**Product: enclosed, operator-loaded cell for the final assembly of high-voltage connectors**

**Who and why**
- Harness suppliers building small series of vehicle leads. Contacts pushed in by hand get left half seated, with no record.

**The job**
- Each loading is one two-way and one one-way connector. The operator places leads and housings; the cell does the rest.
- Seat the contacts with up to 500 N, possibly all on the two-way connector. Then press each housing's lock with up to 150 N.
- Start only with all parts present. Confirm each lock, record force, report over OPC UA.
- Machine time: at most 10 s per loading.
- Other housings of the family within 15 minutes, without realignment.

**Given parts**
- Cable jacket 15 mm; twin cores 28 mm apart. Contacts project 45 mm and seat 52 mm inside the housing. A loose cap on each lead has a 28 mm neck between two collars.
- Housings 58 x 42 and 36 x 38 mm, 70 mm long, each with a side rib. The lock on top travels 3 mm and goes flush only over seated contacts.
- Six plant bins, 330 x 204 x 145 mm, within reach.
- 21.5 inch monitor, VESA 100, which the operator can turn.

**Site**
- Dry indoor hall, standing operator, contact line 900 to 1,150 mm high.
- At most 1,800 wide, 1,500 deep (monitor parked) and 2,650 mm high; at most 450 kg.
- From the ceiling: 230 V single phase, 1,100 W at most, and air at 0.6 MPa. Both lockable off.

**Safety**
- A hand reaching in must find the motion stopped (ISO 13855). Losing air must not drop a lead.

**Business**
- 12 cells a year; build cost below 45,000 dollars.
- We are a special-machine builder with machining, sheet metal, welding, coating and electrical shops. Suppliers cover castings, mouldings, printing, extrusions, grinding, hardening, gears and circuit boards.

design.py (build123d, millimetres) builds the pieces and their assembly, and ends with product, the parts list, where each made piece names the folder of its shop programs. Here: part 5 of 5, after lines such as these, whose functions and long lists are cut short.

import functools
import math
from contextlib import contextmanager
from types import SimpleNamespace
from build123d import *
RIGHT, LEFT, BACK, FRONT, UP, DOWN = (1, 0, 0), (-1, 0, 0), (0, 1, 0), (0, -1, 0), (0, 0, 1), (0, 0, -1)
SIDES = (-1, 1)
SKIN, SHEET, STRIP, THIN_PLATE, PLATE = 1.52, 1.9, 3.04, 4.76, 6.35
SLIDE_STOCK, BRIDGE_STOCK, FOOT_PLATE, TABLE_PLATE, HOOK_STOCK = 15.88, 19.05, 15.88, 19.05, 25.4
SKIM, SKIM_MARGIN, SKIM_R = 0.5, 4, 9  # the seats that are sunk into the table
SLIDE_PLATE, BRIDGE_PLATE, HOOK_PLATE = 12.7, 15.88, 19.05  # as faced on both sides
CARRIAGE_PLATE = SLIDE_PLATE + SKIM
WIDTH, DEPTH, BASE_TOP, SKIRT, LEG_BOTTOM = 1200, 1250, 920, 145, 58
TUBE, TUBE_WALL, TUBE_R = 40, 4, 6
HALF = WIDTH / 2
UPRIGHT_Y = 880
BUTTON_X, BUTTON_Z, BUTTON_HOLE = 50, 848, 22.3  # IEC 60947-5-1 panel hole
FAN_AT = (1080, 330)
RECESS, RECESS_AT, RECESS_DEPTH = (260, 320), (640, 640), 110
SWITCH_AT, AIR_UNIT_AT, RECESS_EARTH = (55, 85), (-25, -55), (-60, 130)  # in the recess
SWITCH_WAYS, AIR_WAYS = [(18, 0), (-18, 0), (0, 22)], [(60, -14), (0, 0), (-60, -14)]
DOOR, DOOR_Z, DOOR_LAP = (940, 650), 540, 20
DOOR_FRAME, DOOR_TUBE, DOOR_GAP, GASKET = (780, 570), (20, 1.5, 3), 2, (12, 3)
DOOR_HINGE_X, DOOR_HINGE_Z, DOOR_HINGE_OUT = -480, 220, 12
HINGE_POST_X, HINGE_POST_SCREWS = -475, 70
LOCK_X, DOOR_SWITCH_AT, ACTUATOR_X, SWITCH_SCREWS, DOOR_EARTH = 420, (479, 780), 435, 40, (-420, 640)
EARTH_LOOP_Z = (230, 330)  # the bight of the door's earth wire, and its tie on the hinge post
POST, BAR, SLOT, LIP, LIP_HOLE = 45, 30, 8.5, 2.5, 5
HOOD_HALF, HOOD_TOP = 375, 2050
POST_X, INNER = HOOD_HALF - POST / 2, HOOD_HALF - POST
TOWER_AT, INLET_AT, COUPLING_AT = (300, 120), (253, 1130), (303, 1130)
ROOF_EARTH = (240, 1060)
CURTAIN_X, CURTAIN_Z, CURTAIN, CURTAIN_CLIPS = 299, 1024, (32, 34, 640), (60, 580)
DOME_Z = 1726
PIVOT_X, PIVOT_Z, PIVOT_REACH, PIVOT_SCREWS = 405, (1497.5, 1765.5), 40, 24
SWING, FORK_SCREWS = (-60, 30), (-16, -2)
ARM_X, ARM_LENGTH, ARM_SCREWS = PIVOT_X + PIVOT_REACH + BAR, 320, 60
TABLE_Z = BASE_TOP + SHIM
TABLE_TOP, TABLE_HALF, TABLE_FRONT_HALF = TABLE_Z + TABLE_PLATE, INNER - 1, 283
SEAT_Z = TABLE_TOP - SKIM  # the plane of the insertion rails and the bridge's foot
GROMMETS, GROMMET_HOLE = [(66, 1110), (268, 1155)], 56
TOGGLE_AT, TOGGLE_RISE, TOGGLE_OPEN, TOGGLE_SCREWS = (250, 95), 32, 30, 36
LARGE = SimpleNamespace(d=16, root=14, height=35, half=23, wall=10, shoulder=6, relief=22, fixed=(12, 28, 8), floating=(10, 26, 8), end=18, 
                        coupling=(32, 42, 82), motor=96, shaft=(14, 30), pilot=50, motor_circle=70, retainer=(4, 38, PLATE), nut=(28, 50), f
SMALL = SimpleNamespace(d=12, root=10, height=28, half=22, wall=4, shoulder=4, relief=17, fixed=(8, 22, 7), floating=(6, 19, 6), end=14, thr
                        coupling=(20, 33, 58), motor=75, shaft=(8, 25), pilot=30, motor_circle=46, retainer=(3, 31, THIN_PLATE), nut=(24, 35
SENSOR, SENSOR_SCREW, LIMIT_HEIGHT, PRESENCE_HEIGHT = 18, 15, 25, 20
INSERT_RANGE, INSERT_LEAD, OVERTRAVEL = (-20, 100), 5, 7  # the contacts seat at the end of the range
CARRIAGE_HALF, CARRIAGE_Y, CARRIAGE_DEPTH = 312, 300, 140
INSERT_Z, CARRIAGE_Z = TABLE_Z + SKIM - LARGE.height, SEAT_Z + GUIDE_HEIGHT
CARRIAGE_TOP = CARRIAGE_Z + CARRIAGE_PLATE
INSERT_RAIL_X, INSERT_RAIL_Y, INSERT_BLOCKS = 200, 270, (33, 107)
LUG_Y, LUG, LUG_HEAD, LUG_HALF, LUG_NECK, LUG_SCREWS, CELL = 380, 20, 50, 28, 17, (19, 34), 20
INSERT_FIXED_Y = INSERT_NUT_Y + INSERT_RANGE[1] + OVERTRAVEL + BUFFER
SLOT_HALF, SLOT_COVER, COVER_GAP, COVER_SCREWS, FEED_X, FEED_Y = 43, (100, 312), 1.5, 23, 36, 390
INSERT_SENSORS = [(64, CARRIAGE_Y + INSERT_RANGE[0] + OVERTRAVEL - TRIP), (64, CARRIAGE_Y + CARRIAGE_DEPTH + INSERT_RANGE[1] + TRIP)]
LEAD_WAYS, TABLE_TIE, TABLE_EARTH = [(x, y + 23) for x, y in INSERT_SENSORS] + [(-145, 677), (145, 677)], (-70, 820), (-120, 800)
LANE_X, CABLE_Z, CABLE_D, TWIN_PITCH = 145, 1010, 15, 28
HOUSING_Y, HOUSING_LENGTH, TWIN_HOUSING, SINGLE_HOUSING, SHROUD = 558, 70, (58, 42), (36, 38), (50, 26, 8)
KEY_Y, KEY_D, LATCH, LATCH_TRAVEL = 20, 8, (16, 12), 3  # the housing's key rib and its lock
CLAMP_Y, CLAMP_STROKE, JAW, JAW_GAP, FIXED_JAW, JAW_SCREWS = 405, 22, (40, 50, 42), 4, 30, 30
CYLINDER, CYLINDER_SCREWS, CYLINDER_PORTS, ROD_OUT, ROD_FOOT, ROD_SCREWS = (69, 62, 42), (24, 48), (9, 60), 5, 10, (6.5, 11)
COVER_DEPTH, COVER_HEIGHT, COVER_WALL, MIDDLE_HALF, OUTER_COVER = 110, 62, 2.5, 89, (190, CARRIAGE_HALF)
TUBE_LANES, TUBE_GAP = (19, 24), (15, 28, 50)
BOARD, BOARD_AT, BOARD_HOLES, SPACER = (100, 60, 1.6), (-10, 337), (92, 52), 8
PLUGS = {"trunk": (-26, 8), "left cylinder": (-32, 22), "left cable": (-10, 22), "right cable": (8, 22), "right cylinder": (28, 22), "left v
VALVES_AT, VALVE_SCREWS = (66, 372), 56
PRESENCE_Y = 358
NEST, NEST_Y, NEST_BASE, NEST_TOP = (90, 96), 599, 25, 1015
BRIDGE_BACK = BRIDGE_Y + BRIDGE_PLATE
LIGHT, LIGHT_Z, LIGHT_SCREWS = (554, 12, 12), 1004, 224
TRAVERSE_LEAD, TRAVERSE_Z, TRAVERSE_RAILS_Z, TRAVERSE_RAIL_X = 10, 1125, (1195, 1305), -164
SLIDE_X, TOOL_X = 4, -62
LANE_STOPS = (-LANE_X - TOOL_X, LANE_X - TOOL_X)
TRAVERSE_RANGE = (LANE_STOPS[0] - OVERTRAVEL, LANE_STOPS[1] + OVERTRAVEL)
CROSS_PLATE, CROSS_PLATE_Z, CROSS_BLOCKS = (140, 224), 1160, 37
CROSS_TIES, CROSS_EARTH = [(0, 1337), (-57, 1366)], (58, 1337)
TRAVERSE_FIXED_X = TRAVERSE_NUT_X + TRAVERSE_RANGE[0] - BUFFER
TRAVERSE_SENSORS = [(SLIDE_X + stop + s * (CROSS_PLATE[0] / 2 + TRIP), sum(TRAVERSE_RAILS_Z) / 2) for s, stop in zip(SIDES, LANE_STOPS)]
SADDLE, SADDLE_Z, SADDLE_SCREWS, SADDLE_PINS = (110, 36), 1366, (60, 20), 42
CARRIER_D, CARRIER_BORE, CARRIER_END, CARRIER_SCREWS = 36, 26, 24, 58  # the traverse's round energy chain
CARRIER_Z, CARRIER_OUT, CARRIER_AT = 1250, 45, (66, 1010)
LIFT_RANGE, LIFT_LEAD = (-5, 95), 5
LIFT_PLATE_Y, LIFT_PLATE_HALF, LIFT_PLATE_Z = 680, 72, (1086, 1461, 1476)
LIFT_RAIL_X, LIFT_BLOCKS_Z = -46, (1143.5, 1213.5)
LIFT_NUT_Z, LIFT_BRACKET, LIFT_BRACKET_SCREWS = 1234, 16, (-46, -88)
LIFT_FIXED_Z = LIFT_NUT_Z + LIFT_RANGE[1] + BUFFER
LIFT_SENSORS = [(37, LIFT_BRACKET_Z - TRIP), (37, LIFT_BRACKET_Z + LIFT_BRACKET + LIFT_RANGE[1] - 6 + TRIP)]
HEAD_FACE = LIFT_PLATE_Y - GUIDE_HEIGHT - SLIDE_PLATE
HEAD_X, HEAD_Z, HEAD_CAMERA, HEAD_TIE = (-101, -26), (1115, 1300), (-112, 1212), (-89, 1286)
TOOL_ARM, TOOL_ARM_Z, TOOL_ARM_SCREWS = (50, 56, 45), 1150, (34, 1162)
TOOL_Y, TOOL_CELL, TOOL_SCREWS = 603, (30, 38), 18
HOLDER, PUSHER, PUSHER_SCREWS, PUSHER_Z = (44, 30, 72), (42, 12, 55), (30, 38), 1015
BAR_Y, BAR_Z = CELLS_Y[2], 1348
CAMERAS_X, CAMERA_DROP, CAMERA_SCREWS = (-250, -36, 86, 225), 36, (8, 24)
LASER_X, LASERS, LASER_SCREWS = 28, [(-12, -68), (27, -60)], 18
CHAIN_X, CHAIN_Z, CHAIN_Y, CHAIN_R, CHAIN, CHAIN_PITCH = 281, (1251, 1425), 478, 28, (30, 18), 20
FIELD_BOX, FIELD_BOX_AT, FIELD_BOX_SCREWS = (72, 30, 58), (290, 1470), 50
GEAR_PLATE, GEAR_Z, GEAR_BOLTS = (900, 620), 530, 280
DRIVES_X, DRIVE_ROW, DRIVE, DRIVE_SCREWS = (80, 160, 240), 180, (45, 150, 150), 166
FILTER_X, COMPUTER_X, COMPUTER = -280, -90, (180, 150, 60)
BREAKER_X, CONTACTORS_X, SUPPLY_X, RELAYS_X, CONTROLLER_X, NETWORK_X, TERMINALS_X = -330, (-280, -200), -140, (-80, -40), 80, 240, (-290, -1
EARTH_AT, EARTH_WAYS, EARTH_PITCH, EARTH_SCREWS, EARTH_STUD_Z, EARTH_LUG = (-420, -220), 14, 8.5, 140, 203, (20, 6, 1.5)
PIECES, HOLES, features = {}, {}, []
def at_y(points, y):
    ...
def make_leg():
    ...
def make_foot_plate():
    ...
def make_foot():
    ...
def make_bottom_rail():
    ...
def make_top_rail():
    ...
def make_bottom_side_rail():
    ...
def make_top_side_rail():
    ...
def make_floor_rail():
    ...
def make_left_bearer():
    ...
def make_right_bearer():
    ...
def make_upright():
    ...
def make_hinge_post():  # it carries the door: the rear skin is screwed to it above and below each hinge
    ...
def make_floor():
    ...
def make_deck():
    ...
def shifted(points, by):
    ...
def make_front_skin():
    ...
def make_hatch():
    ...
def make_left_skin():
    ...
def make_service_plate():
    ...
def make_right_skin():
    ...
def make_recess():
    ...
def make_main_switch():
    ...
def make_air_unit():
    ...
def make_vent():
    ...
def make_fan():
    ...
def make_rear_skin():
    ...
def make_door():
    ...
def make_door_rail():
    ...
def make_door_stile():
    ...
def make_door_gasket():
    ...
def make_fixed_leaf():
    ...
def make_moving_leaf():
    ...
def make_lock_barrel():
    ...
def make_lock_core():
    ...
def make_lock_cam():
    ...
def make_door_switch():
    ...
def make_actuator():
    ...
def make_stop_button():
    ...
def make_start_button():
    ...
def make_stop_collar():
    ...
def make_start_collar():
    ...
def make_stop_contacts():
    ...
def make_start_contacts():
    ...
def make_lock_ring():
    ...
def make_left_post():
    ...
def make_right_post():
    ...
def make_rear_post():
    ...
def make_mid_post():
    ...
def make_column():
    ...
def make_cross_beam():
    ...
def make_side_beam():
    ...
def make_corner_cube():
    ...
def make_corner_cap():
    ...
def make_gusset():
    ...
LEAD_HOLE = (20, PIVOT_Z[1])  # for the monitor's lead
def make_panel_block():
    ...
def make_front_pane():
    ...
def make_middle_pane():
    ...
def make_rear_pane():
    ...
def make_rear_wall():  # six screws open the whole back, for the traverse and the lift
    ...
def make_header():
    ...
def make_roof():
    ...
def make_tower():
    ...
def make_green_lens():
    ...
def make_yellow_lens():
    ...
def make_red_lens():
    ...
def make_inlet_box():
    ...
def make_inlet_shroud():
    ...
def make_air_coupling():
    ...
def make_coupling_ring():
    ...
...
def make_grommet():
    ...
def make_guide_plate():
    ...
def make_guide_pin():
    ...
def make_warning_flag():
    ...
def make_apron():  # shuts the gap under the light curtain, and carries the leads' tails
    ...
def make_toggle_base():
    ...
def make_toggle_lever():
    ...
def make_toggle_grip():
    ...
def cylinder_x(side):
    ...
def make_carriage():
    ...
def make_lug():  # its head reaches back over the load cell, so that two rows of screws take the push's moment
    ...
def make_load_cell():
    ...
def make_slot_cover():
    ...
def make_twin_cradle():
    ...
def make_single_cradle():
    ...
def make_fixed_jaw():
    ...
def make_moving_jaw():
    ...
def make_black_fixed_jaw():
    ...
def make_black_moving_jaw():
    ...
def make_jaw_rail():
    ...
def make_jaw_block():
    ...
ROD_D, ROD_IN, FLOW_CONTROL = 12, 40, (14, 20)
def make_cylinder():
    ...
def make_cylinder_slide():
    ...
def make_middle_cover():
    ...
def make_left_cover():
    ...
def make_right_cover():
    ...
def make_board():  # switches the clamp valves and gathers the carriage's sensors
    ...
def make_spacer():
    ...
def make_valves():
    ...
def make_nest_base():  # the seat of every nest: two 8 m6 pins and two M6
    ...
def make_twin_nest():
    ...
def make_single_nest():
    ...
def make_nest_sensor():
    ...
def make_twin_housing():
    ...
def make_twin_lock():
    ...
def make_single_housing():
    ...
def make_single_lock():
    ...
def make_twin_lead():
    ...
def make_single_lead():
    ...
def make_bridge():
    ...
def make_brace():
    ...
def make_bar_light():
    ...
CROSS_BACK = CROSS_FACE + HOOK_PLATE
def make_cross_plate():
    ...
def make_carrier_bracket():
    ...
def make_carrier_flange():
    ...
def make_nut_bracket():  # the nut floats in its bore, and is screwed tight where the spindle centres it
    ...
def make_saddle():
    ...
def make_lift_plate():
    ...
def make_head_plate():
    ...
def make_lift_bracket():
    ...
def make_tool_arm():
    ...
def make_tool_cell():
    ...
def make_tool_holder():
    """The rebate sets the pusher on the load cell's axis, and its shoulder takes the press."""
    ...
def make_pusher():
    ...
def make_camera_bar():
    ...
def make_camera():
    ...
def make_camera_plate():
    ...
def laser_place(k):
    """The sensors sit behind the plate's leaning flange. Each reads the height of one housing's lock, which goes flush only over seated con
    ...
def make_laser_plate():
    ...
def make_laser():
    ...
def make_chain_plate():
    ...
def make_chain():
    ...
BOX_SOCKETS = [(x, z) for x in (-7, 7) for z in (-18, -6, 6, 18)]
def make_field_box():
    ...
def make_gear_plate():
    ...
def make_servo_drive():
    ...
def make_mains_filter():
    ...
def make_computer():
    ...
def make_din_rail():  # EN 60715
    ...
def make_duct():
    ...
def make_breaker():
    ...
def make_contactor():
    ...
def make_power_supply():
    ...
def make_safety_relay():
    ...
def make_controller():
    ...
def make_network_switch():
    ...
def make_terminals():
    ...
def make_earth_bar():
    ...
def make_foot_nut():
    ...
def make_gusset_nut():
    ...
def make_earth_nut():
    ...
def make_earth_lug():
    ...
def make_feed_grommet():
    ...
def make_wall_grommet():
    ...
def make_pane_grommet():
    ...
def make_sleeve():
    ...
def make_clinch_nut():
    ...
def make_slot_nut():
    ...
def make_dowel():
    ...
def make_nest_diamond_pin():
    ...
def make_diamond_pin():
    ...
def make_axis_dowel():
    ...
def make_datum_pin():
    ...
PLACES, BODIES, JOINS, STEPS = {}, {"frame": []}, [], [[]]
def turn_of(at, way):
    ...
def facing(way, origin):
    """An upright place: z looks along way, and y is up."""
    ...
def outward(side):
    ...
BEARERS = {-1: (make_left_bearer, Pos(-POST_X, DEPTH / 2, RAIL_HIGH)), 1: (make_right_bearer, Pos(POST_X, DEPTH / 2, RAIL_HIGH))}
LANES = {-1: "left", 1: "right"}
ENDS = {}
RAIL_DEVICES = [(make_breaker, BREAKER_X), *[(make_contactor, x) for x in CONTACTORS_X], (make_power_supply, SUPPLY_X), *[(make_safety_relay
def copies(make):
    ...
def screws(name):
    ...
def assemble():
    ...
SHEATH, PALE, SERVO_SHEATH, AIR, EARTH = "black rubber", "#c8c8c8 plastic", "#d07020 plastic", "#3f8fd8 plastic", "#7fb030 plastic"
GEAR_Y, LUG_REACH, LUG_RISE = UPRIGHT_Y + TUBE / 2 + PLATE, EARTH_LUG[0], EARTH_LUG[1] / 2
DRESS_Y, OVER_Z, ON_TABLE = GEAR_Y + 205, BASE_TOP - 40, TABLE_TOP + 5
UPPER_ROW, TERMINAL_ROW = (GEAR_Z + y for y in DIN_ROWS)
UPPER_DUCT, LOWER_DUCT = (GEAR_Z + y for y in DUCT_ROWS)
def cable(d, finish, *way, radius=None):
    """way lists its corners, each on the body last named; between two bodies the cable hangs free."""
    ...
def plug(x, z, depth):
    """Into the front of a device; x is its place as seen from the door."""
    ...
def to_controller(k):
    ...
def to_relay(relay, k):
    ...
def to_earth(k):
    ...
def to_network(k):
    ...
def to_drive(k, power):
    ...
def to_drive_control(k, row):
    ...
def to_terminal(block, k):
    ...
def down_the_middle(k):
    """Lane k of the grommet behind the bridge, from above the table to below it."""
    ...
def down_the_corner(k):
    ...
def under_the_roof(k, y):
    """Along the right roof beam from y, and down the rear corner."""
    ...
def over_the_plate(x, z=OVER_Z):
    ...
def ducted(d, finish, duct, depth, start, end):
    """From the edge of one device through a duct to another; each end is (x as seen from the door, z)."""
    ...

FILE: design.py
def supply_lines():
    wall, beside = HALF - RECESS_DEPTH + SKIN, GEAR_PLATE[0] / 2 + 22
    mains_in, mains_out, earth_out = shifted(shifted(SWITCH_WAYS, SWITCH_AT), RECESS_AT)
    air_in, air_lead, air_out = shifted(shifted(AIR_WAYS, AIR_UNIT_AT), RECESS_AT)
    round_the_plate = lambda x, z: [(x, UPRIGHT_Y - 110, z), (beside, UPRIGHT_Y - 30, z), (beside, UPRIGHT_Y + 170, z)]
    from_recess = lambda way, out, rise=0: [(wall, *way), (wall - out, *way), *round_the_plate(wall - out, way[1] + rise)]
    from_roof = lambda x, y, z, corner, k: [(x, y, z), (x, y, HOOD_TOP - 70), (*corner, HOOD_TOP - 170), (*corner, TABLE_TOP + 180), *down_the_corner(k)]
    (lug_y, lug_z), = shifted([RECESS_EARTH], RECESS_AT)
    lug_x, stud_y, door_y = wall - SKIN - LUG_RISE, UPRIGHT_Y + TUBE / 2 + LUG_RISE, DEPTH + SKIN + DOOR_GAP - LUG_RISE
    (bight, tie), post_y = EARTH_LOOP_Z, DEPTH - TUBE - LUG_RISE
    door_loop = at_y([(DOOR_EARTH[0], tie), (DOOR_EARTH[0], bight), (HINGE_POST_X, bight), (HINGE_POST_X, tie)], post_y)  # slack for the door's whole swing
    return [
        cable(9, PALE, *from_roof(*INLET_AT, HOOD_TOP + STRIP, (INNER - 30, DEPTH - 44), 6), *reversed(from_recess(mains_in, 45))),
        cable(9, PALE, *from_recess(mains_out, 70, -60), *plug(BREAKER_X, UPPER_ROW - 32, 56)),
        cable(8, PALE, *from_roof(*COUPLING_AT, HOOD_TOP + STRIP - 18, (INNER - 17, DEPTH - 44), 7), *reversed(from_recess(air_in, 45))),
        cable(4, SHEATH, *from_recess((air_lead[0] - 2.3, air_lead[1]), 60), *to_relay(1, 4)),
        cable(4, SHEATH, *from_recess((air_lead[0] + 2.3, air_lead[1]), 54, 8), *to_controller(16)),
        cable(6, AIR, (wall, *air_out), (FEED_X + 200, *air_out), (FEED_X + 200, air_out[0], air_out[1] + 74),
              "carriage", (FEED_X, FEED_Y, BASE_TOP - 90), (FEED_X, FEED_Y, CABLE_Z), (VALVES_AT[0] - 13, VALVES_AT[1], CABLE_Z)),
        cable(4, EARTH, *from_recess(earth_out, 90, -100), *to_earth(7)),
        cable(4, EARTH, (lug_x, lug_y + LUG_REACH, lug_z), (lug_x, lug_y + 50, lug_z), *round_the_plate(wall - 40, lug_z), *to_earth(6)),
        cable(4, EARTH, *[(TABLE_EARTH[0], TABLE_EARTH[1] + y, TABLE_Z - LUG_RISE) for y in (LUG_REACH, 45)], (TABLE_EARTH[0], UPRIGHT_Y, OVER_Z), over_the_plate(TABLE_EARTH[0])[1], *to_earth(3)),
        cable(4, EARTH, "door", *[(DOOR_EARTH[0], door_y, DOOR_EARTH[1] - z) for z in (LUG_REACH, 45)], "frame", *door_loop, (HINGE_POST_X, DRESS_Y + 20, tie), *to_earth(2)),
        *[cable(4, EARTH, (s * POST_X + LUG_REACH, stud_y, EARTH_STUD_Z), (s * POST_X + 60, stud_y, EARTH_STUD_Z), (s * POST_X + 60, GEAR_Y + 90, EARTH_STUD_Z), *to_earth(k)) for k, s in enumerate((1, -1))],
    ]


def cabinet_wires():
    top, bottom = lambda h: UPPER_ROW + h / 2, lambda h: UPPER_ROW - h / 2
    case, strip, (first, second) = GEAR_Z + DRIVE_ROW - DRIVE[1] / 2, TERMINAL_ROW + 32, CONTACTORS_X
    return [
        ducted(4, SHEATH, UPPER_DUCT, 20, (-320, top(86)), (FILTER_X, case + 10)),
        ducted(4, SHEATH, UPPER_DUCT, 30, (FILTER_X, case + 10), (first, top(76))),
        ducted(4, SHEATH, UPPER_DUCT, 40, (FILTER_X, case + 10), (-160, top(124))),
        ducted(4, SHEATH, LOWER_DUCT, 40, (first, bottom(76)), (second, bottom(76))),
        *[ducted(4, SHEATH, UPPER_DUCT, 45 + 5 * k, (second, top(76)), (x, case)) for k, x in enumerate(DRIVES_X)],
        ducted(4, AIR, LOWER_DUCT, 20, (-120, bottom(124)), (-120, strip)),
        ducted(3, AIR, LOWER_DUCT, 28, (-160, strip), (-240, strip)),
        ducted(3, AIR, LOWER_DUCT, 28, (-40, strip), (160, strip)),
        *[ducted(3, AIR, LOWER_DUCT, 20, (x - 3, strip), (x - 3, bottom(100))) for x in RELAYS_X],
        ducted(3, AIR, LOWER_DUCT, 36, *[(x, bottom(100)) for x in RELAYS_X]),
        ducted(3, AIR, LOWER_DUCT, 20, (120, strip), (120, bottom(110))),
        ducted(3, AIR, LOWER_DUCT, 20, (200, strip), (NETWORK_X, bottom(110))),
        cable(4, AIR, *reversed(to_terminal(1, 3)), *plug(COMPUTER_X - 6, GEAR_Z + DRIVE_ROW - 40, COMPUTER[2] - 10)),
        *[ducted(3, AIR, UPPER_DUCT, 25 + 10 * k, (RELAYS_X[0], top(100)), (x, top(76))) for k, x in enumerate(CONTACTORS_X)],
        *[ducted(3, SHEATH, UPPER_DUCT, 16 + 9 * k, (RELAYS_X[1] + 4, top(100)), (x - 4, case)) for k, x in enumerate(DRIVES_X)],
        ducted(4, PALE, UPPER_DUCT, 20, (NETWORK_X, top(110)), (-40, case)),
        ducted(4, PALE, LOWER_DUCT, 50, (NETWORK_X, bottom(110)), (40, bottom(110))),
        *[ducted(4, PALE, UPPER_DUCT, 30 + 8 * (k == 2), (min(x, 160), top(110)), (x, case)) for k, x in enumerate(DRIVES_X)],
        *[cable(4, AIR, *reversed(to_terminal(2, 3 * k - 3)), *to_drive_control(k, 36)) for k in range(len(DRIVES_X))],
        *[ducted(3, AIR, LOWER_DUCT, 44 + 6 * k, (x + 4, bottom(100)), (8 * k - 4, bottom(110))) for k, x in enumerate(RELAYS_X)],
        ducted(3, AIR, LOWER_DUCT, 55, (second + 5, bottom(76)), (RELAYS_X[0] - 5, bottom(100))),
        *[cable(4, EARTH, *reversed(to_earth(13 - k)), *plug(x - 11, GEAR_Z + DRIVE_ROW - 58, DRIVE[2] + 10)) for k, x in enumerate(DRIVES_X)],
        cable(4, EARTH, *reversed(to_earth(10)), *plug(FILTER_X, GEAR_Z + DRIVE_ROW - 55, 55)),
        cable(4, EARTH, *reversed(to_earth(9)), *plug(SUPPLY_X - 23, UPPER_ROW - 46, 98)),
    ]


def axis_cables():
    feed_z, lift_top, behind, carrier_y = INSERT_Z, LIFT_FIXED_Z + SMALL.motor + 92, CROSS_BACK + 17, CROSS_BACK + CARRIER_OUT
    mouth, flange = CARRIER_Z - CARRIER_END / 2, TABLE_TOP + CARRIER_END

    def off_the_slide(k, z, tie=0):
        """Down past a tie on the cross plate, and in lane k of the energy chain through the table."""
        dx, dy = (0, 0) if k == 0 else tuple(Vector(8.5, 0).rotate(Axis.Z, 360 * k / 7))[:2]
        (tie_x, tie_z), (x, y) = CROSS_TIES[tie], (CARRIER_AT[0] + dx, CARRIER_AT[1] + dy)
        tied = (SLIDE_X + tie_x + dx, behind + 6 + dy)
        return ((*tied, z), (*tied, tie_z - 16), (SLIDE_X + dx, carrier_y + dy, CARRIER_Z + 24), (SLIDE_X + dx, carrier_y + dy, mouth),
                "frame", (x, y, flange), (x, y, OVER_Z - 30 + dy), (x, DRESS_Y - 20, OVER_Z - 30 + dy))

    lines = [cable(CARRIER_D, "#1a1a1a plastic", "slide", (SLIDE_X, carrier_y, mouth), (SLIDE_X, carrier_y, mouth - 10), "frame", (*CARRIER_AT, flange + 10), (*CARRIER_AT, flange))]
    motor_y = LIFT_PLATE_Y - SMALL.height + 19
    for power, d, back, out in ((True, 7, 38, 42), (False, 6, 11, 40)):
        y, x = INSERT_FIXED_Y + LARGE.motor + 120 - back, TRAVERSE_FIXED_X - LARGE.motor - 100 + back
        lines += [
            cable(d, SERVO_SHEATH, (0, y, feed_z - out), (0, y, feed_z - out - 35), (-back, y + 60, feed_z - out - 35), *over_the_plate(-back), *to_drive(0, power)),
            cable(d, SHEATH, (x, BRIDGE_BACK + LARGE.height + out, TRAVERSE_Z), (x, BRIDGE_BACK + 160, TRAVERSE_Z), (x + 100, BRIDGE_BACK + 330, ON_TABLE + 50), *down_the_middle(8 + 4 * power), *to_drive(1, power)),
            cable(d, SHEATH, "slide", (SLIDE_X + 8 * (1 - power), motor_y, lift_top), *off_the_slide(7 * (1 - power), lift_top), *to_drive(2, power)),
        ]
    lines.append(cable(5, SHEATH, "slide", (SLIDE_X - 8, motor_y, lift_top), *off_the_slide(3, lift_top), *to_drive_control(2, -15)))
    lug = (CROSS_BACK + LUG_RISE, CROSS_EARTH[1])
    lines.append(cable(4, EARTH, "slide", (SLIDE_X + CROSS_EARTH[0] - LUG_REACH, *lug), (SLIDE_X + 22, *lug), *off_the_slide(6, 0)[2:], *to_earth(4)))

    # The head's two leads arch over the bridge, from the tie on its back to the second tie on the cross plate.
    slot_z, up_y, (cell_d, cell_h) = HEAD_Z[1] - 42, HEAD_FACE + SLIDE_PLATE + 15, TOOL_CELL
    up_the_head = lambda x, z, k: [(x, HEAD_FACE - 14, z), (x, up_y, z), (HEAD_TIE[0] + 5 * (k - 4), up_y, HEAD_TIE[1]), (HEAD_TIE[0] + 5 * (k - 4), up_y, SADDLE_Z + 20), "slide", *off_the_slide(k, SADDLE_Z + 60, 1)]
    lines += [
        cable(4, SHEATH, "head", (HEAD_CAMERA[0], HEAD_FACE - 25, HEAD_CAMERA[1]), (HEAD_CAMERA[0], HEAD_FACE - 25, slot_z + 5), (TOOL_X - 11, HEAD_FACE - 25, slot_z + 5), *up_the_head(TOOL_X - 11, slot_z + 5, 4), *to_network(0)),
        cable(3, SHEATH, "head", (TOOL_X - cell_d / 2 + 2, TOOL_Y, TOOL_ARM_Z - cell_h / 2), (TOOL_X - 30, TOOL_Y, TOOL_ARM_Z - cell_h / 2), (TOOL_X - 30, TOOL_Y, TOOL_ARM_Z + 60), (TOOL_X - 6, TOOL_Y + 10, slot_z + 2),
              *up_the_head(TOOL_X - 6, slot_z + 2, 5), *to_controller(1)),
    ]
    for k, (x, z) in enumerate(LIFT_SENSORS):
        edge, y, over = SLIDE_X + LIFT_PLATE_HALF - 4 - 4 * k, LIFT_PLATE_Y - 8, LIFT_PLATE_Z[1] + 5
        lines.append(cable(3, SHEATH, "slide", (x, y, z + 9), (x, y, z + 25), (edge, y, z + 55), (edge, y, over), (edge, behind - 30, over), *off_the_slide(1 + k, over), *to_controller(3 + 2 * k)))
    for k, (side, (x, z)) in enumerate(zip(SIDES, TRAVERSE_SENSORS)):
        y = BRIDGE_BACK + 12
        lines.append(cable(3, SHEATH, (x + side * 9, y, z), (x + side * 25, y, z), (x + side * 25, y + 120, z), (x + side * 25, y + 330, ON_TABLE + 60), *down_the_middle(13 + 2 * k), *to_controller(7 + 2 * k)))
    starts = [(x, y + SENSOR / 2, TABLE_TOP + 14) for x, y in INSERT_SENSORS] + [(x, y + NEST[1] / 2 + 12, CABLE_Z - 8) for x, y in NESTS]
    for k, (start, (x, y)) in enumerate(zip(starts, LEAD_WAYS)):
        z = BASE_TOP - 15 - 5 * k
        lines.append(cable(3, SHEATH, start, (x, y, start[2]), (x, y, z), *over_the_plate(x, z), *to_controller(2 * k)))
    lines.append(cable(5, SHEATH, (0, BRIDGE_BACK + 6, LIGHT_Z), (0, BRIDGE_BACK + 30, LIGHT_Z), (0, BRIDGE_BACK + 80, ON_TABLE), (0, GROMMETS[0][1] - 80, ON_TABLE), *down_the_middle(9), *to_controller(14)))
    return lines


def carriage_lines():
    plug_z, arch_z, top_z, valve_top = (CARRIAGE_TOP + z for z in (SPACER + BOARD[2] + 7, 38, COVER_HEIGHT - 7, 42))
    low, over_tubes, high, axis = (CARRIAGE_TOP + z for z in (2.5, 7.5, 12.5, CYLINDER[2] / 2))
    at, between = dict(zip(PLUGS, shifted(PLUGS.values(), BOARD_AT))), CARRIAGE_Y + sum(TUBE_LANES) / 2
    face, valve_face = CLAMP_Y - CYLINDER[1] / 2, VALVES_AT[1] - VALVE_SCREWS / 2 - 5
    tied = lambda dx: ["frame", (TABLE_TIE[0] + dx, TABLE_TIE[1] - 70, TABLE_Z - 70), (TABLE_TIE[0] + dx, TABLE_TIE[1] - 25, TABLE_Z - 16), (TABLE_TIE[0] + dx, DRESS_Y - 20, TABLE_Z - 16)]
    lines = [
        cable(5, SHEATH, "carriage", (*at["trunk"], plug_z), (*at["trunk"], top_z - 3), (-FEED_X, FEED_Y, top_z - 3), (-FEED_X, FEED_Y, BASE_TOP - 90), *tied(-4), *to_controller(8)),
        cable(4, SHEATH, "carriage", (0, LUG_Y + LUG + 4, INSERT_Z - 26), (0, LUG_Y + LUG + 4, BASE_TOP - 90), *tied(4), *to_controller(10)),
    ]
    for side, name in LANES.items():
        from_board = lambda spot, x, y, z: [(*spot, plug_z), (*spot, arch_z), (side * x, y, arch_z), (side * x, y, z)]
        valve, sensor_x = (VALVES_AT[0] + 7 * side, VALVES_AT[1] - 16), side * (cylinder_x(side) + CYLINDER[0] / 2)
        for port, lane_y, out in zip(CYLINDER_PORTS, TUBE_LANES[::-1], (11, 5)):
            x0, x1, y = VALVES_AT[0] + side * out, side * (cylinder_x(side) + port), CARRIAGE_Y + lane_y
            lines.append(cable(4, AIR, "carriage", (x0, valve_face, low), (x0, y, low), (x1, y, low), (x1, face - FLOW_CONTROL[1] - 12, axis), (x1, face - FLOW_CONTROL[1], axis)))
        lines += [
            cable(3, SHEATH, "carriage", *from_board(at[name + " cylinder"], 72, between, over_tubes), (sensor_x, between, over_tubes), (sensor_x, face - 20, axis + 12), (sensor_x, face, axis + 12)),
            cable(3, SHEATH, "carriage", *from_board(at[name + " cable"], 72, between + 7, high), (side * 116, PRESENCE_Y, high), (side * (LANE_X - SENSOR / 2), PRESENCE_Y, high)),
            cable(3, SHEATH, "carriage", (*at[name + " valve"], plug_z), (*at[name + " valve"], top_z), (*valve, top_z), (*valve, valve_top)),
        ]
    return lines


def hood_cables():
    lines, box_y, face = [], BAR_Y + BAR / 2 + 8, BAR_Y - BAR / 2
    ports = shifted(BOX_SOCKETS, FIELD_BOX_AT)
    starts = [[(x + 14.5, face - 19, BAR_Z - 48), (x + 30, face - 19, BAR_Z - 48)] for x in CAMERAS_X[:3]] + [[(CAMERAS_X[3] - 14.5, face - 19, BAR_Z - 48), (CAMERAS_X[3] - 30, face - 19, BAR_Z - 48)]]
    for k, side in enumerate(SIDES):
        starts.append([tuple((facing(FRONT, (LASER_X, face, BAR_Z)) * laser_place(k) * Pos(-side * x, 12, 10)).position) for x in (12.5, 28)])
    for k, (start, corner) in enumerate(starts):
        (x, z), y, run = ports[k + (k > 2)], box_y + 5 * (k % 2) + 8 * (k >= len(CAMERAS_X)), BAR_Z - 10 + 5 * (k // 2)
        lines.append(cable(4, SHEATH, start, corner, (corner[0], y, corner[2]), (corner[0], y, run), (x - 30, y + 8, run), (x, box_y + 20, run + 40), (x, box_y + 20, z), (x, box_y, z)))
    for side, (x, z), end in ((-1, ports[3], (*down_the_corner(4), *to_terminal(0, 3))), (1, ports[-1], (*down_the_corner(5), *to_network(1)))):  # the box's 24 V, and its network cable
        lane_x, edge, y, on_table = CHAIN_X + 2.7 * side, TABLE_HALF - 8, box_y + 32, ON_TABLE + 9 - 3 * side
        lines.append(cable(5, SHEATH, (x, box_y, z), (x, y, z), *[(lane_x, *spot) for spot in ((y, CHAIN_Z[1]), (CHAIN_Y, CHAIN_Z[1]), (CHAIN_Y, CHAIN_Z[0]), (y, CHAIN_Z[0]))],
                           (edge, y + 3 - 3 * side, CHAIN_Z[0] - 70), (edge, y + 3 - 3 * side, on_table), (edge, GROMMETS[1][1] - 130, on_table), *end, radius=CHAIN_R))
    lines += [
        cable(5, PALE, (*TOWER_AT, HOOD_TOP + STRIP), (*TOWER_AT, HOOD_TOP - 22), *under_the_roof(0, TOWER_AT[1] + 60), *to_controller(11)),
        cable(4, EARTH, *[(ROOF_EARTH[0] + x, ROOF_EARTH[1], HOOD_TOP - z) for x, z in ((LUG_REACH, LUG_RISE), (45, LUG_RISE), (45, 38))], *under_the_roof(3, ROOF_EARTH[1]), *to_earth(5)),
        cable(4, PALE, (0, POST - STRIP + 16, DOME_Z), (0, POST + 35, DOME_Z), (0, POST + 35, HOOD_TOP - 22), *under_the_roof(1, POST + 35), *to_controller(13)),
    ]
    y, z = POST + LEAD_HOLE[0], LEAD_HOLE[1]
    lines.append(cable(6, PALE, "monitor", (ARM_X + 90, (POST - BAR) / 2 - PLATE, z), (ARM_X + 90, POST + 45, z), "frame", (PIVOT_X, y + 55, z), (PIVOT_X, y, z), (INNER - 6, y, z), *under_the_roof(2, y), *plug(COMPUTER_X + 6, GEAR_Z + DRIVE_ROW, COMPUTER[2] - 10)))
    for k, side in enumerate(SIDES):
        x, z, edge = side * CURTAIN_X, CURTAIN_Z - 13, side * (TABLE_HALF - 8)
        lane = down_the_middle(14) if side < 0 else down_the_corner(8)
        lines.append(cable(5, SHEATH, (x, POST - STRIP, z), (x, POST + 18, z), (edge, POST + 30, ON_TABLE), (edge, GROMMETS[0][1] - 130, ON_TABLE), *lane, *to_relay(1, 2 * k)))
    return lines


def base_cables():
    rear = DEPTH - 18
    return [
        *[cable(5, SHEATH, (x, 48, BUTTON_Z), (x, 90, BUTTON_Z), (3.4 * x, 200, OVER_Z), *over_the_plate(3.4 * x), *end)
          for x, end in ((-BUTTON_X - 8, to_controller(12)), (-BUTTON_X, to_relay(1, 1)), (-BUTTON_X + 8, to_relay(0, 0)), (BUTTON_X, to_relay(0, 1)))],
        cable(5, SHEATH, (DOOR_SWITCH_AT[0], rear, DOOR_SWITCH_AT[1]), (DOOR_SWITCH_AT[0], rear - 60, DOOR_SWITCH_AT[1]), *to_relay(0, 3)),
        cable(5, SHEATH, (HALF + SKIN - 46, *FAN_AT), (HALF - 90, *FAN_AT), *to_terminal(0, 0)),
    ]


def wiring():
    return supply_lines() + cabinet_wires() + axis_cables() + carriage_lines() + hood_cables() + base_cables()


if __name__ == "__main__":
    assemble()
    assembly = Compound(children=[
        *copies(make_leg),  # Leg
        *copies(make_bottom_rail),  # Bottom rail
        *copies(make_foot_plate),  # Foot plate
        *copies(make_bottom_side_rail),  # Bottom side rail
        *copies(make_floor_rail),  # Floor rail
        *copies(make_floor),  # Floor
        *copies(make_hinge_post),  # Hinge post
        *copies(make_top_rail),  # Top rail
        *copies(make_top_side_rail),  # Top side rail
        *copies(make_upright),  # Upright
        *copies(make_left_bearer),  # Left bearer
        *copies(make_deck),  # Deck
        *copies(make_right_bearer),  # Right bearer
        *copies(make_foot),  # Foot
        *copies(make_foot_nut),  # Foot nut
        *copies(make_shim),  # Shim
        *copies(make_table),  # Table
        *copies(make_axis_dowel),  # Axis dowel
        *copies(make_diamond_pin),  # Diamond pin
        *copies(make_datum_pin),  # Datum pin
        *copies(make_carrier_flange),  # Carrier flange
        *copies(make_tie_block),  # Tie block
        *copies(make_earth_lug),  # Earth lug
        *copies(make_feed_grommet),  # Feed grommet
        *copies(make_grommet),  # Grommet
        *copies(make_short_rail),  # Short rail
        *copies(make_guide_block),  # Guide block
        *copies(make_sensor),  # Sensor
        *copies(make_insertion_spindle),  # Insertion spindle
        *copies(make_insertion_nut),  # Insertion nut
        *copies(make_load_cell),  # Load cell
        *copies(make_lug),  # Lug
        *copies(make_thrust_block),  # Thrust block
        *copies(make_buffer),  # Buffer
        *copies(make_thrust_bearing_outer),  # Thrust bearing outer
        *copies(make_thrust_bearing_inner),  # Thrust bearing inner
        *copies(make_retainer),  # Retainer
        *copies(make_locknut),  # Locknut
        *copies(make_end_block),  # End block
        *copies(make_end_bearing_outer),  # End bearing outer
        *copies(make_end_bearing_inner),  # End bearing inner
        *copies(make_coupling),  # Coupling
        *copies(make_motor_mount),  # Motor mount
        *copies(make_insertion_motor),  # Insertion motor
        *copies(make_insertion_rotor),  # Insertion rotor
        *copies(make_slot_cover),  # Slot cover
        *copies(make_carriage),  # Carriage
        *copies(make_twin_cradle),  # Twin cradle
        *copies(make_single_cradle),  # Single cradle
        *copies(make_jaw_rail),  # Jaw rail
        *copies(make_jaw_block),  # Jaw block
        *copies(make_fixed_jaw),  # Fixed jaw
        *copies(make_cylinder),  # Cylinder
        *copies(make_cylinder_slide),  # Cylinder slide
        *copies(make_moving_jaw),  # Moving jaw
        *copies(make_cable_sensor),  # Cable sensor
        *copies(make_left_cover),  # Left cover
        *copies(make_black_fixed_jaw),  # Black fixed jaw
        *copies(make_black_moving_jaw),  # Black moving jaw
        *copies(make_right_cover),  # Right cover
        *copies(make_spacer),  # Spacer
        *copies(make_board),  # Board
        *copies(make_valves),  # Valves
        *copies(make_middle_cover),  # Middle cover
        *copies(make_nest_base),  # Nest base
        *copies(make_dowel),  # Dowel
        *copies(make_nest_diamond_pin),  # Nest diamond pin
        *copies(make_twin_nest),  # Twin nest
        *copies(make_sleeve),  # Sleeve
        *copies(make_nest_sensor),  # Nest sensor
        *copies(make_single_nest),  # Single nest
        *copies(make_warning_flag),  # Warning flag
        *copies(make_guide_plate),  # Guide plate
        *copies(make_guide_pin),  # Guide pin
        *copies(make_toggle_base),  # Toggle base
        *copies(make_toggle_lever),  # Toggle lever
        *copies(make_toggle_grip),  # Toggle grip
        *copies(make_bridge),  # Bridge
        *copies(make_brace),  # Brace
        *copies(make_bar_light),  # Bar light
        *copies(make_long_rail),  # Long rail
        *copies(make_cross_plate),  # Cross plate
        *copies(make_carrier_bracket),  # Carrier bracket
        *copies(make_traverse_spindle),  # Traverse spindle
        *copies(make_traverse_nut),  # Traverse nut
        *copies(make_nut_bracket),  # Nut bracket
        *copies(make_traverse_motor),  # Traverse motor
        *copies(make_traverse_rotor),  # Traverse rotor
        *copies(make_saddle),  # Saddle
        *copies(make_lift_plate),  # Lift plate
        *copies(make_head_plate),  # Head plate
        *copies(make_lift_spindle),  # Lift spindle
        *copies(make_lift_nut),  # Lift nut
        *copies(make_lift_bracket),  # Lift bracket
        *copies(make_lift_thrust_block),  # Lift thrust block
        *copies(make_lift_buffer),  # Lift buffer
        *copies(make_lift_bearing_outer),  # Lift bearing outer
        *copies(make_lift_bearing_inner),  # Lift bearing inner
        *copies(make_lift_retainer),  # Lift retainer
        *copies(make_lift_locknut),  # Lift locknut
        *copies(make_lift_end_block),  # Lift end block
        *copies(make_lift_end_bearing_outer),  # Lift end bearing outer
        *copies(make_lift_end_bearing_inner),  # Lift end bearing inner
        *copies(make_lift_coupling),  # Lift coupling
        *copies(make_lift_motor_mount),  # Lift motor mount
        *copies(make_lift_motor),  # Lift motor
        *copies(make_lift_rotor),  # Lift rotor
        *copies(make_camera),  # Camera
        *copies(make_tool_arm),  # Tool arm
        *copies(make_tool_cell),  # Tool cell
        *copies(make_tool_holder),  # Tool holder
        *copies(make_pusher),  # Pusher
        *copies(make_left_post),  # Left post
        *copies(make_slot_nut),  # Slot nut
        *copies(make_gusset),  # Gusset
        *copies(make_rear_post),  # Rear post
        *copies(make_right_post),  # Right post
        *copies(make_gusset_nut),  # Gusset nut
        *copies(make_side_beam),  # Side beam
        *copies(make_mid_post),  # Mid post
        *copies(make_column),  # Column
        *copies(make_cross_beam),  # Cross beam
        *copies(make_camera_bar),  # Camera bar
        *copies(make_camera_plate),  # Camera plate
        *copies(make_laser_plate),  # Laser plate
        *copies(make_laser),  # Laser
        *copies(make_chain_plate),  # Chain plate
        *copies(make_chain),  # Chain
        *copies(make_field_box),  # Field box
        *copies(make_pivot_fork),  # Pivot fork
        *copies(make_pivot_tongue),  # Pivot tongue
        *copies(make_knob),  # Knob
        *copies(make_swing_post),  # Swing post
        *copies(make_monitor_arm),  # Monitor arm
        *copies(make_vesa_plate),  # Vesa plate
        *copies(make_monitor),  # Monitor
        *copies(make_screen),  # Screen
        *copies(make_apron),  # Apron
        *copies(make_header_strip),  # Header strip
        *copies(make_curtain_clip),  # Curtain clip
        *copies(make_curtain),  # Curtain
        *copies(make_curtain_window),  # Curtain window
        *copies(make_curtain_cap),  # Curtain cap
        *copies(make_dome),  # Dome
        *copies(make_dome_ring),  # Dome ring
        *copies(make_front_pane),  # Front pane
        *copies(make_middle_pane),  # Middle pane
        *copies(make_rear_pane),  # Rear pane
        *copies(make_panel_block),  # Panel block
        *copies(make_pane_grommet),  # Pane grommet
        *copies(make_rear_wall),  # Rear wall
        *copies(make_header),  # Header
        *copies(make_corner_cube),  # Corner cube
        *copies(make_corner_cap),  # Corner cap
        *copies(make_roof),  # Roof
        *copies(make_wall_grommet),  # Wall grommet
        *copies(make_tower),  # Tower
        *copies(make_green_lens),  # Green lens
        *copies(make_yellow_lens),  # Yellow lens
        *copies(make_red_lens),  # Red lens
        *copies(make_inlet_box),  # Inlet box
        *copies(make_inlet_shroud),  # Inlet shroud
        *copies(make_earth_nut),  # Earth nut
        *copies(make_air_coupling),  # Air coupling

        *copies(make_coupling_ring),  # Coupling ring
        *copies(make_gear_plate),  # Gear plate
        *copies(make_din_rail),  # Din rail
        *copies(make_breaker),  # Breaker
        *copies(make_contactor),  # Contactor
        *copies(make_power_supply),  # Power supply
        *copies(make_safety_relay),  # Safety relay
        *copies(make_controller),  # Controller
        *copies(make_network_switch),  # Network switch
        *copies(make_terminals),  # Terminals
        *copies(make_duct),  # Duct
        *copies(make_servo_drive),  # Servo drive
        *copies(make_mains_filter),  # Mains filter
        *copies(make_computer),  # Computer
        *copies(make_earth_bar),  # Earth bar
        *copies(make_front_skin),  # Front skin
        *copies(make_clinch_nut),  # Clinch nut
        *copies(make_start_collar),  # Start collar
        *copies(make_start_button),  # Start button
        *copies(make_start_contacts),  # Start contacts
        *copies(make_stop_collar),  # Stop collar
        *copies(make_stop_button),  # Stop button
        *copies(make_stop_contacts),  # Stop contacts
        *copies(make_hatch),  # Hatch
        *copies(make_left_skin),  # Left skin
        *copies(make_vent),  # Vent
        *copies(make_service_plate),  # Service plate
        *copies(make_right_skin),  # Right skin
        *copies(make_recess),  # Recess
        *copies(make_fan),  # Fan
        *copies(make_main_switch),  # Main switch
        *copies(make_air_unit),  # Air unit
        *copies(make_rear_skin),  # Rear skin
        *copies(make_door_switch),  # Door switch
        *copies(make_door),  # Door
        *copies(make_door_rail),  # Door rail
        *copies(make_door_stile),  # Door stile
        *copies(make_door_gasket),  # Door gasket
        *copies(make_actuator),  # Actuator
        *copies(make_fixed_leaf),  # Fixed leaf
        *copies(make_moving_leaf),  # Moving leaf
        *copies(make_lock_barrel),  # Lock barrel
        *copies(make_lock_core),  # Lock core
        *copies(make_lock_ring),  # Lock ring
        *copies(make_lock_cam),  # Lock cam
        *copies(make_left_cheek),  # Left cheek
        *copies(make_lower_track),  # Lower track
        *copies(make_lower_bin_guide),  # Lower bin guide
        *copies(make_lower_rollers),  # Lower rollers
        *copies(make_bin_stop),  # Bin stop
        *copies(make_bin),  # Bin
        *copies(make_twin_tray),  # Twin tray
        *copies(make_upper_track),  # Upper track
        *copies(make_upper_bin_guide),  # Upper bin guide
        *copies(make_upper_rollers),  # Upper rollers
        *copies(make_sleeve_tray),  # Sleeve tray
        *copies(make_right_cheek),  # Right cheek
        *copies(make_single_tray),  # Single tray
        *copies(make_twin_housing),  # Twin housing
        *copies(make_twin_lock),  # Twin lock
        *copies(make_single_housing),  # Single housing
        *copies(make_single_lock),  # Single lock
        *copies(make_twin_lead),  # Twin lead
        *copies(make_single_lead),  # Single lead
        *screws("Button screw M3x6"),  # Button screw M3x6
        *screws("Button screw M4x8"),  # Button screw M4x8
        *screws("Button screw M4x10"),  # Button screw M4x10
        *screws("Button screw M4x12"),  # Button screw M4x12
        *screws("Button screw M5x8"),  # Button screw M5x8
        *screws("Button screw M5x10"),  # Button screw M5x10
        *screws("Button screw M5x16"),  # Button screw M5x16
        *screws("Button screw M6x10"),  # Button screw M6x10
        *screws("Button screw M6x12"),  # Button screw M6x12
        *screws("Button screw M6x16"),  # Button screw M6x16
        *screws("Button screw M6x30"),  # Button screw M6x30
        *screws("Button screw M6x40"),  # Button screw M6x40
        *screws("Button screw M6x45"),  # Button screw M6x45
        *screws("Button screw M8x20"),  # Button screw M8x20
        *screws("Button screw M8x65"),  # Button screw M8x65
        *screws("Cap screw M3x10"),  # Cap screw M3x10
        *screws("Cap screw M3x12"),  # Cap screw M3x12
        *screws("Cap screw M3x16"),  # Cap screw M3x16
        *screws("Cap screw M3x20"),  # Cap screw M3x20
        *screws("Cap screw M4x10"),  # Cap screw M4x10
        *screws("Cap screw M4x12"),  # Cap screw M4x12
        *screws("Cap screw M4x16"),  # Cap screw M4x16
        *screws("Cap screw M4x20"),  # Cap screw M4x20
        *screws("Cap screw M4x25"),  # Cap screw M4x25
        *screws("Cap screw M4x30"),  # Cap screw M4x30
        *screws("Cap screw M4x35"),  # Cap screw M4x35
        *screws("Cap screw M5x12"),  # Cap screw M5x12
        *screws("Cap screw M5x16"),  # Cap screw M5x16
        *screws("Cap screw M5x20"),  # Cap screw M5x20
        *screws("Cap screw M5x25"),  # Cap screw M5x25
        *screws("Cap screw M5x40"),  # Cap screw M5x40
        *screws("Cap screw M5x45"),  # Cap screw M5x45
        *screws("Cap screw M5x50"),  # Cap screw M5x50
        *screws("Cap screw M5x90"),  # Cap screw M5x90
        *screws("Cap screw M6x12"),  # Cap screw M6x12
        *screws("Cap screw M6x16"),  # Cap screw M6x16
        *screws("Cap screw M6x20"),  # Cap screw M6x20
        *screws("Cap screw M6x25"),  # Cap screw M6x25
        *screws("Cap screw M6x30"),  # Cap screw M6x30
        *screws("Cap screw M6x35"),  # Cap screw M6x35
        *screws("Cap screw M6x40"),  # Cap screw M6x40
        *screws("Cap screw M6x70"),  # Cap screw M6x70
        *screws("Cap screw M8x20"),  # Cap screw M8x20
        *screws("Cap screw M8x35"),  # Cap screw M8x35
        *screws("Cap screw M8x45"),  # Cap screw M8x45
        *screws("Cap screw M8x65"),  # Cap screw M8x65
    ])

    def thrust(torque, lead):
        """Newtons from a ball screw that is 90 % efficient."""
        return round(0.9 * 2 * math.pi * torque / (lead / 1000))

    def faced(guides, back):
        """The guides' seat is the datum of the milled face behind it."""
        return {"datums": [guides], "features": [{"at": back, "place": 0.05, "ra": 1.6}]}

    AXES = [("insertion", "frame", "carriage", BACK, INSERT_RANGE, INSERT_LEAD, 1.27, 250), ("traverse", "frame", "slide", RIGHT, TRAVERSE_RANGE, TRAVERSE_LEAD, 0.64, 300), ("lift", "slide", "head", UP, LIFT_RANGE, LIFT_LEAD, 0.32, 150)]
    CLEAR, PARK, PRESS = 45, 66, [CABLE_Z + size[1] / 2 - PUSHER_Z for size in (TWIN_HOUSING, SINGLE_HOUSING)]  # at PRESS a lock is flush with its housing
    LOCK_AT = [LOCK_X, DEPTH, DOOR_Z]

    product = {
        "name": "Enclosed final assembly cell for high-voltage connectors",
        "yearly": 12,
        "pieces": {name: PIECES[name] for name in PLACES},
        "bodies": BODIES,
        "joins": JOINS,
        # The controller raises the head clear of the nests before it traverses.
        "joints": [
            *[{"name": name, "type": "slide", "on": on, "moves": moves, "at": ENDS[name].axis.position, "axis": way, "range": reach, **({"after": {"lift": CLEAR}} if name == "traverse" else {})} for name, on, moves, way, reach, *_ in AXES],
            *[{"name": name + " screw", "type": "hinge", "on": on, "moves": name + " screw", "at": ENDS[name].axis.position, "axis": turn_of(ENDS[name].axis, UP)} for name, on, *_ in AXES],
            *[{"name": name + " clamp", "type": "slide", "on": "carriage", "moves": name + " clamp", "at": [side * cylinder_x(side), CLAMP_Y, CARRIAGE_TOP + CYLINDER[2] / 2], "axis": outward(side), "range": [0, CLAMP_STROKE]} for side, name in LANES.items()],
            *[{"name": name + " lock", "type": "slide", "on": "frame", "moves": name + " lock", "at": [side * LANE_X, TOOL_Y, CABLE_Z], "axis": DOWN, "range": [0, LATCH_TRAVEL], "holds_by": ENDS[name + " lock"]} for side, name in LANES.items()],
            *[{"name": name + " toggle", "type": "hinge", "on": "frame", "moves": name + " toggle", "at": [side * TOGGLE_AT[0], TOGGLE_AT[1], TABLE_TOP + TOGGLE_RISE], "axis": [0, side, 0], "range": [0, TOGGLE_OPEN], "holds_by": ENDS[name + " toggle"][:2]} for side, name in LANES.items()],
            {"name": "monitor swing", "type": "hinge", "on": "frame", "moves": "monitor", "at": [PIVOT_X, POST / 2, PIVOT_Z[0]], "axis": UP, "range": SWING, "holds_by": ["Pivot fork-1", "Pivot tongue-1"]},
            {"name": "door", "type": "hinge", "on": "frame", "moves": "door", "at": [DOOR_HINGE_X, DEPTH + DOOR_HINGE_OUT, DOOR_Z], "axis": UP, "range": [0, 180], "after": {"lock": 90}, "holds_by": "hand"},
            {"name": "lock", "type": "hinge", "on": "door", "moves": "lock", "at": LOCK_AT, "axis": BACK, "range": [0, 90], "holds_by": ["Lock barrel-1", "Lock core-1"]},
        ],
        "stops": [
            *[{"joint": name, "at": at, "between": [ENDS[name].nut, ring]} for name, at, ring in (
                ("insertion", INSERT_RANGE[0], ENDS["insertion"].far), ("traverse", TRAVERSE_RANGE[0], ENDS["traverse"].near),
                ("traverse", TRAVERSE_RANGE[1], ENDS["traverse"].far), ("lift", LIFT_RANGE[1], ENDS["lift"].near))],
            {"joint": "insertion", "at": INSERT_RANGE[1], "between": ["Twin lead-1", "Twin housing-1"]},  # with no lead in it, the carriage runs on to its limit sensor and its buffer
            *[{"joint": name + " lock", "at": at, "between": ENDS[name + " lock"]} for name in LANES.values() for at in (0, LATCH_TRAVEL)],
            {"joint": "lift", "at": LIFT_RANGE[0], "between": [ENDS["lift blocks"][0], ENDS["lift"].far]},
            *[{"joint": name + " clamp", "at": CLAMP_STROKE, "between": ENDS[name + " clamp"]} for name in LANES.values()],
            {"joint": "left clamp", "at": 0, "between": ["Moving jaw-1", "Twin lead-1"]},
            {"joint": "right clamp", "at": 0, "between": ["Black moving jaw-1", "Single lead-1"]},
            *[{"joint": name + " toggle", "at": 0, "between": [ENDS[name + " toggle"][1], "Guide plate-1"]} for name in LANES.values()],
            *[{"joint": name + " toggle", "at": TOGGLE_OPEN, "between": ENDS[name + " toggle"][:2]} for name in LANES.values()],
            *[{"joint": "monitor swing", "at": at, "between": ["Pivot tongue-1", "Pivot fork-1"]} for at in SWING],
            *[{"joint": "lock", "at": at, "between": ["Lock core-1", "Lock barrel-1"]} for at in (0, 90)],
            {"joint": "door", "at": 0, "between": ["Door gasket-1", "Rear skin-1"]},
            {"joint": "door", "at": 180, "between": ["Moving leaf-1", "Fixed leaf-1"]},
        ],
        "couples": [{"follows": name + " screw", "drive": name, "ratio": -360 / lead * round(Vector(way).dot(Vector(turn_of(ENDS[name].axis, UP)))), "between": [ENDS[name].spindle, ENDS[name].nut], "unit": True} for name, _, _, way, _, lead, *_ in AXES],

        # By their load cells, the controller limits the insertion to 500 N and the press to 150 N; each cell bears its drive's peak.
        "drives": [
            *[{"joint": name, "by": ENDS[name].motor, "rated": thrust(torque, lead), "peak": thrust(3 * torque, lead), "speed": speed, "brake": name == "lift"} for name, *_, lead, torque, speed in AXES],
            *[{"joint": name + " clamp", "by": ENDS[name + " clamp"], "rated": 480, "peak": 480, "speed": 60} for name in LANES.values()],
        ],
        "tools": [{"on": "Pusher-1", "at": [TOOL_X, TOOL_Y, PUSHER_Z], "payload_kg": 3}, {"on": "Carriage-1", "at": [0, CLAMP_Y, CABLE_Z], "payload_kg": 10}],
        # 230 V 16 A: roof inlet, main switch, breaker with residual-current trip, filter; from there the 24 V supply and, through both contactors in series, the three servo drives.
        # 24 V 10 A, fused at the terminals, 8 A in all: computer and monitor 2.9 A, controller 0.6 A, the drives' control and the brake 1.2 A, field box with its cameras and lasers 0.8 A,
        #   network switch with the head camera 0.4 A; relays, contactors, curtain, lamps, fan, valves and sensors 2.1 A.
        # Insertion, traverse and lift motor: servo drives 1, 2 and 3 (8.4 A peak), each by a 4 x 0.75 mm2 power cable and an encoder cable. Lift brake: drive 3's brake output, by a 2 x 0.5 mm2 cable.
        # Stop button and door switch: two channels each to the first safety relay, which drops the second relay at once and both contactors 0.05 s later; their mirror contacts are in its reset loop.
        # Light curtain: two channels to the second relay. Its instant contacts start the drives' braking ramp and drop the dump valve; 0.05 s later it takes the torque off and sets the lift's brake.
        #   With the curtain's and relay's 0.03 s, a hand comes 160 mm (ISO 13855); the carriage is 255 mm behind the curtain, and the apron and the header strip shut the gaps below and above it.
        # Start button: one contact to each relay's reset input and one to the controller, which reads both relays' status, and after an emergency stop starts only at a second press.
        # Valves, cylinder sensors and cable sensors: the board on the carriage, and its one cable to the controller.
        # Bar cameras and lasers: the field box, which has a 24 V cable from the terminals and a cable to the network switch. Head camera: a PoE port of the network switch.
        # Load cells, limit and nest sensors, tower, dome, bar light and pressure switch: the controller. Monitor: the computer. Fan: the terminals.
        # The slide's eight leads run in the round energy chain, held by the strain relief at each of its ends.
        # Earth: inlet, main switch, earth bar; from it a wire each to the three drives, the filter, the supply, and a stud on each upright, the table, the cross plate, the roof, the door and the recess.
        #   The motors are earthed by their power cables; the other skins carry 24 V only.
        # Air, 0.6 MPa: roof coupling, air unit with soft start, valves, and two tubes to each cylinder's flow controls. With the air dumped, the cradles and the apron carry the leads.
        "cables": wiring(),
        "order": STEPS[0],
        "show": [
            {"move": {"lift": CLEAR}, "seconds": 0.5},
            {"move": {"insertion": INSERT_RANGE[1], "traverse": LANE_STOPS[0]}, "seconds": 0.9},
            {"move": {"lift": PRESS[0] + LATCH_TRAVEL}, "seconds": 0.3},
            {"move": {"lift": PRESS[0], "left lock": LATCH_TRAVEL}, "seconds": 0.2},
            {"move": {"lift": PARK}, "seconds": 0.6},
            {"move": {"traverse": LANE_STOPS[1]}, "seconds": 1.6},
            {"move": {"lift": PRESS[1] + LATCH_TRAVEL}, "seconds": 0.5},
            {"move": {"lift": PRESS[1], "right lock": LATCH_TRAVEL}, "seconds": 0.2},
            {"move": {"lift": PARK}, "seconds": 0.6},
            {"move": {"left clamp": CLAMP_STROKE, "right clamp": CLAMP_STROKE, "traverse": 0, "monitor swing": -25}, "seconds": 1.1},
            {"light": True, "seconds": 0.4},
        ],
        "tolerances": {
            "Table": faced((-INSERT_RAIL_X, INSERT_RAIL_Y, TABLE_PLATE - SKIM), (0, INSERT_FIXED_Y, SKIM)),
            "Carriage": faced(*[(INSERT_RAIL_X, INSERT_BLOCKS[0], z) for z in (0, CARRIAGE_PLATE)]),
            "Bridge": faced(*[(0, TRAVERSE_Z - SEAT_Z, z) for z in (0, BRIDGE_PLATE)]),
            "Cross plate": faced(*[(0, TRAVERSE_RAILS_Z[0] - CROSS_PLATE_Z, z) for z in (HOOK_PLATE, 0)]),
            "Lift plate": faced(*[(0, LIFT_NUT_Z - LIFT_PLATE_Z[0], z) for z in (HOOK_PLATE, 0)]),
            "Head plate": faced(*[(LIFT_RAIL_X - TOOL_X, LIFT_BLOCKS_Z[0] - HEAD_Z[0], z) for z in (0, SLIDE_PLATE)]),
        },
        "spec": {
            "grams": 375000,
            "volts": 230, "watts": 1100,
            "mates": [["Vesa plate-1", "VESA 100"]],
            "loads": [{"on": "Twin nest-1", "newtons": 500, "way": BACK}, {"on": "Pusher-1", "newtons": 150, "way": UP}],
        },
    }
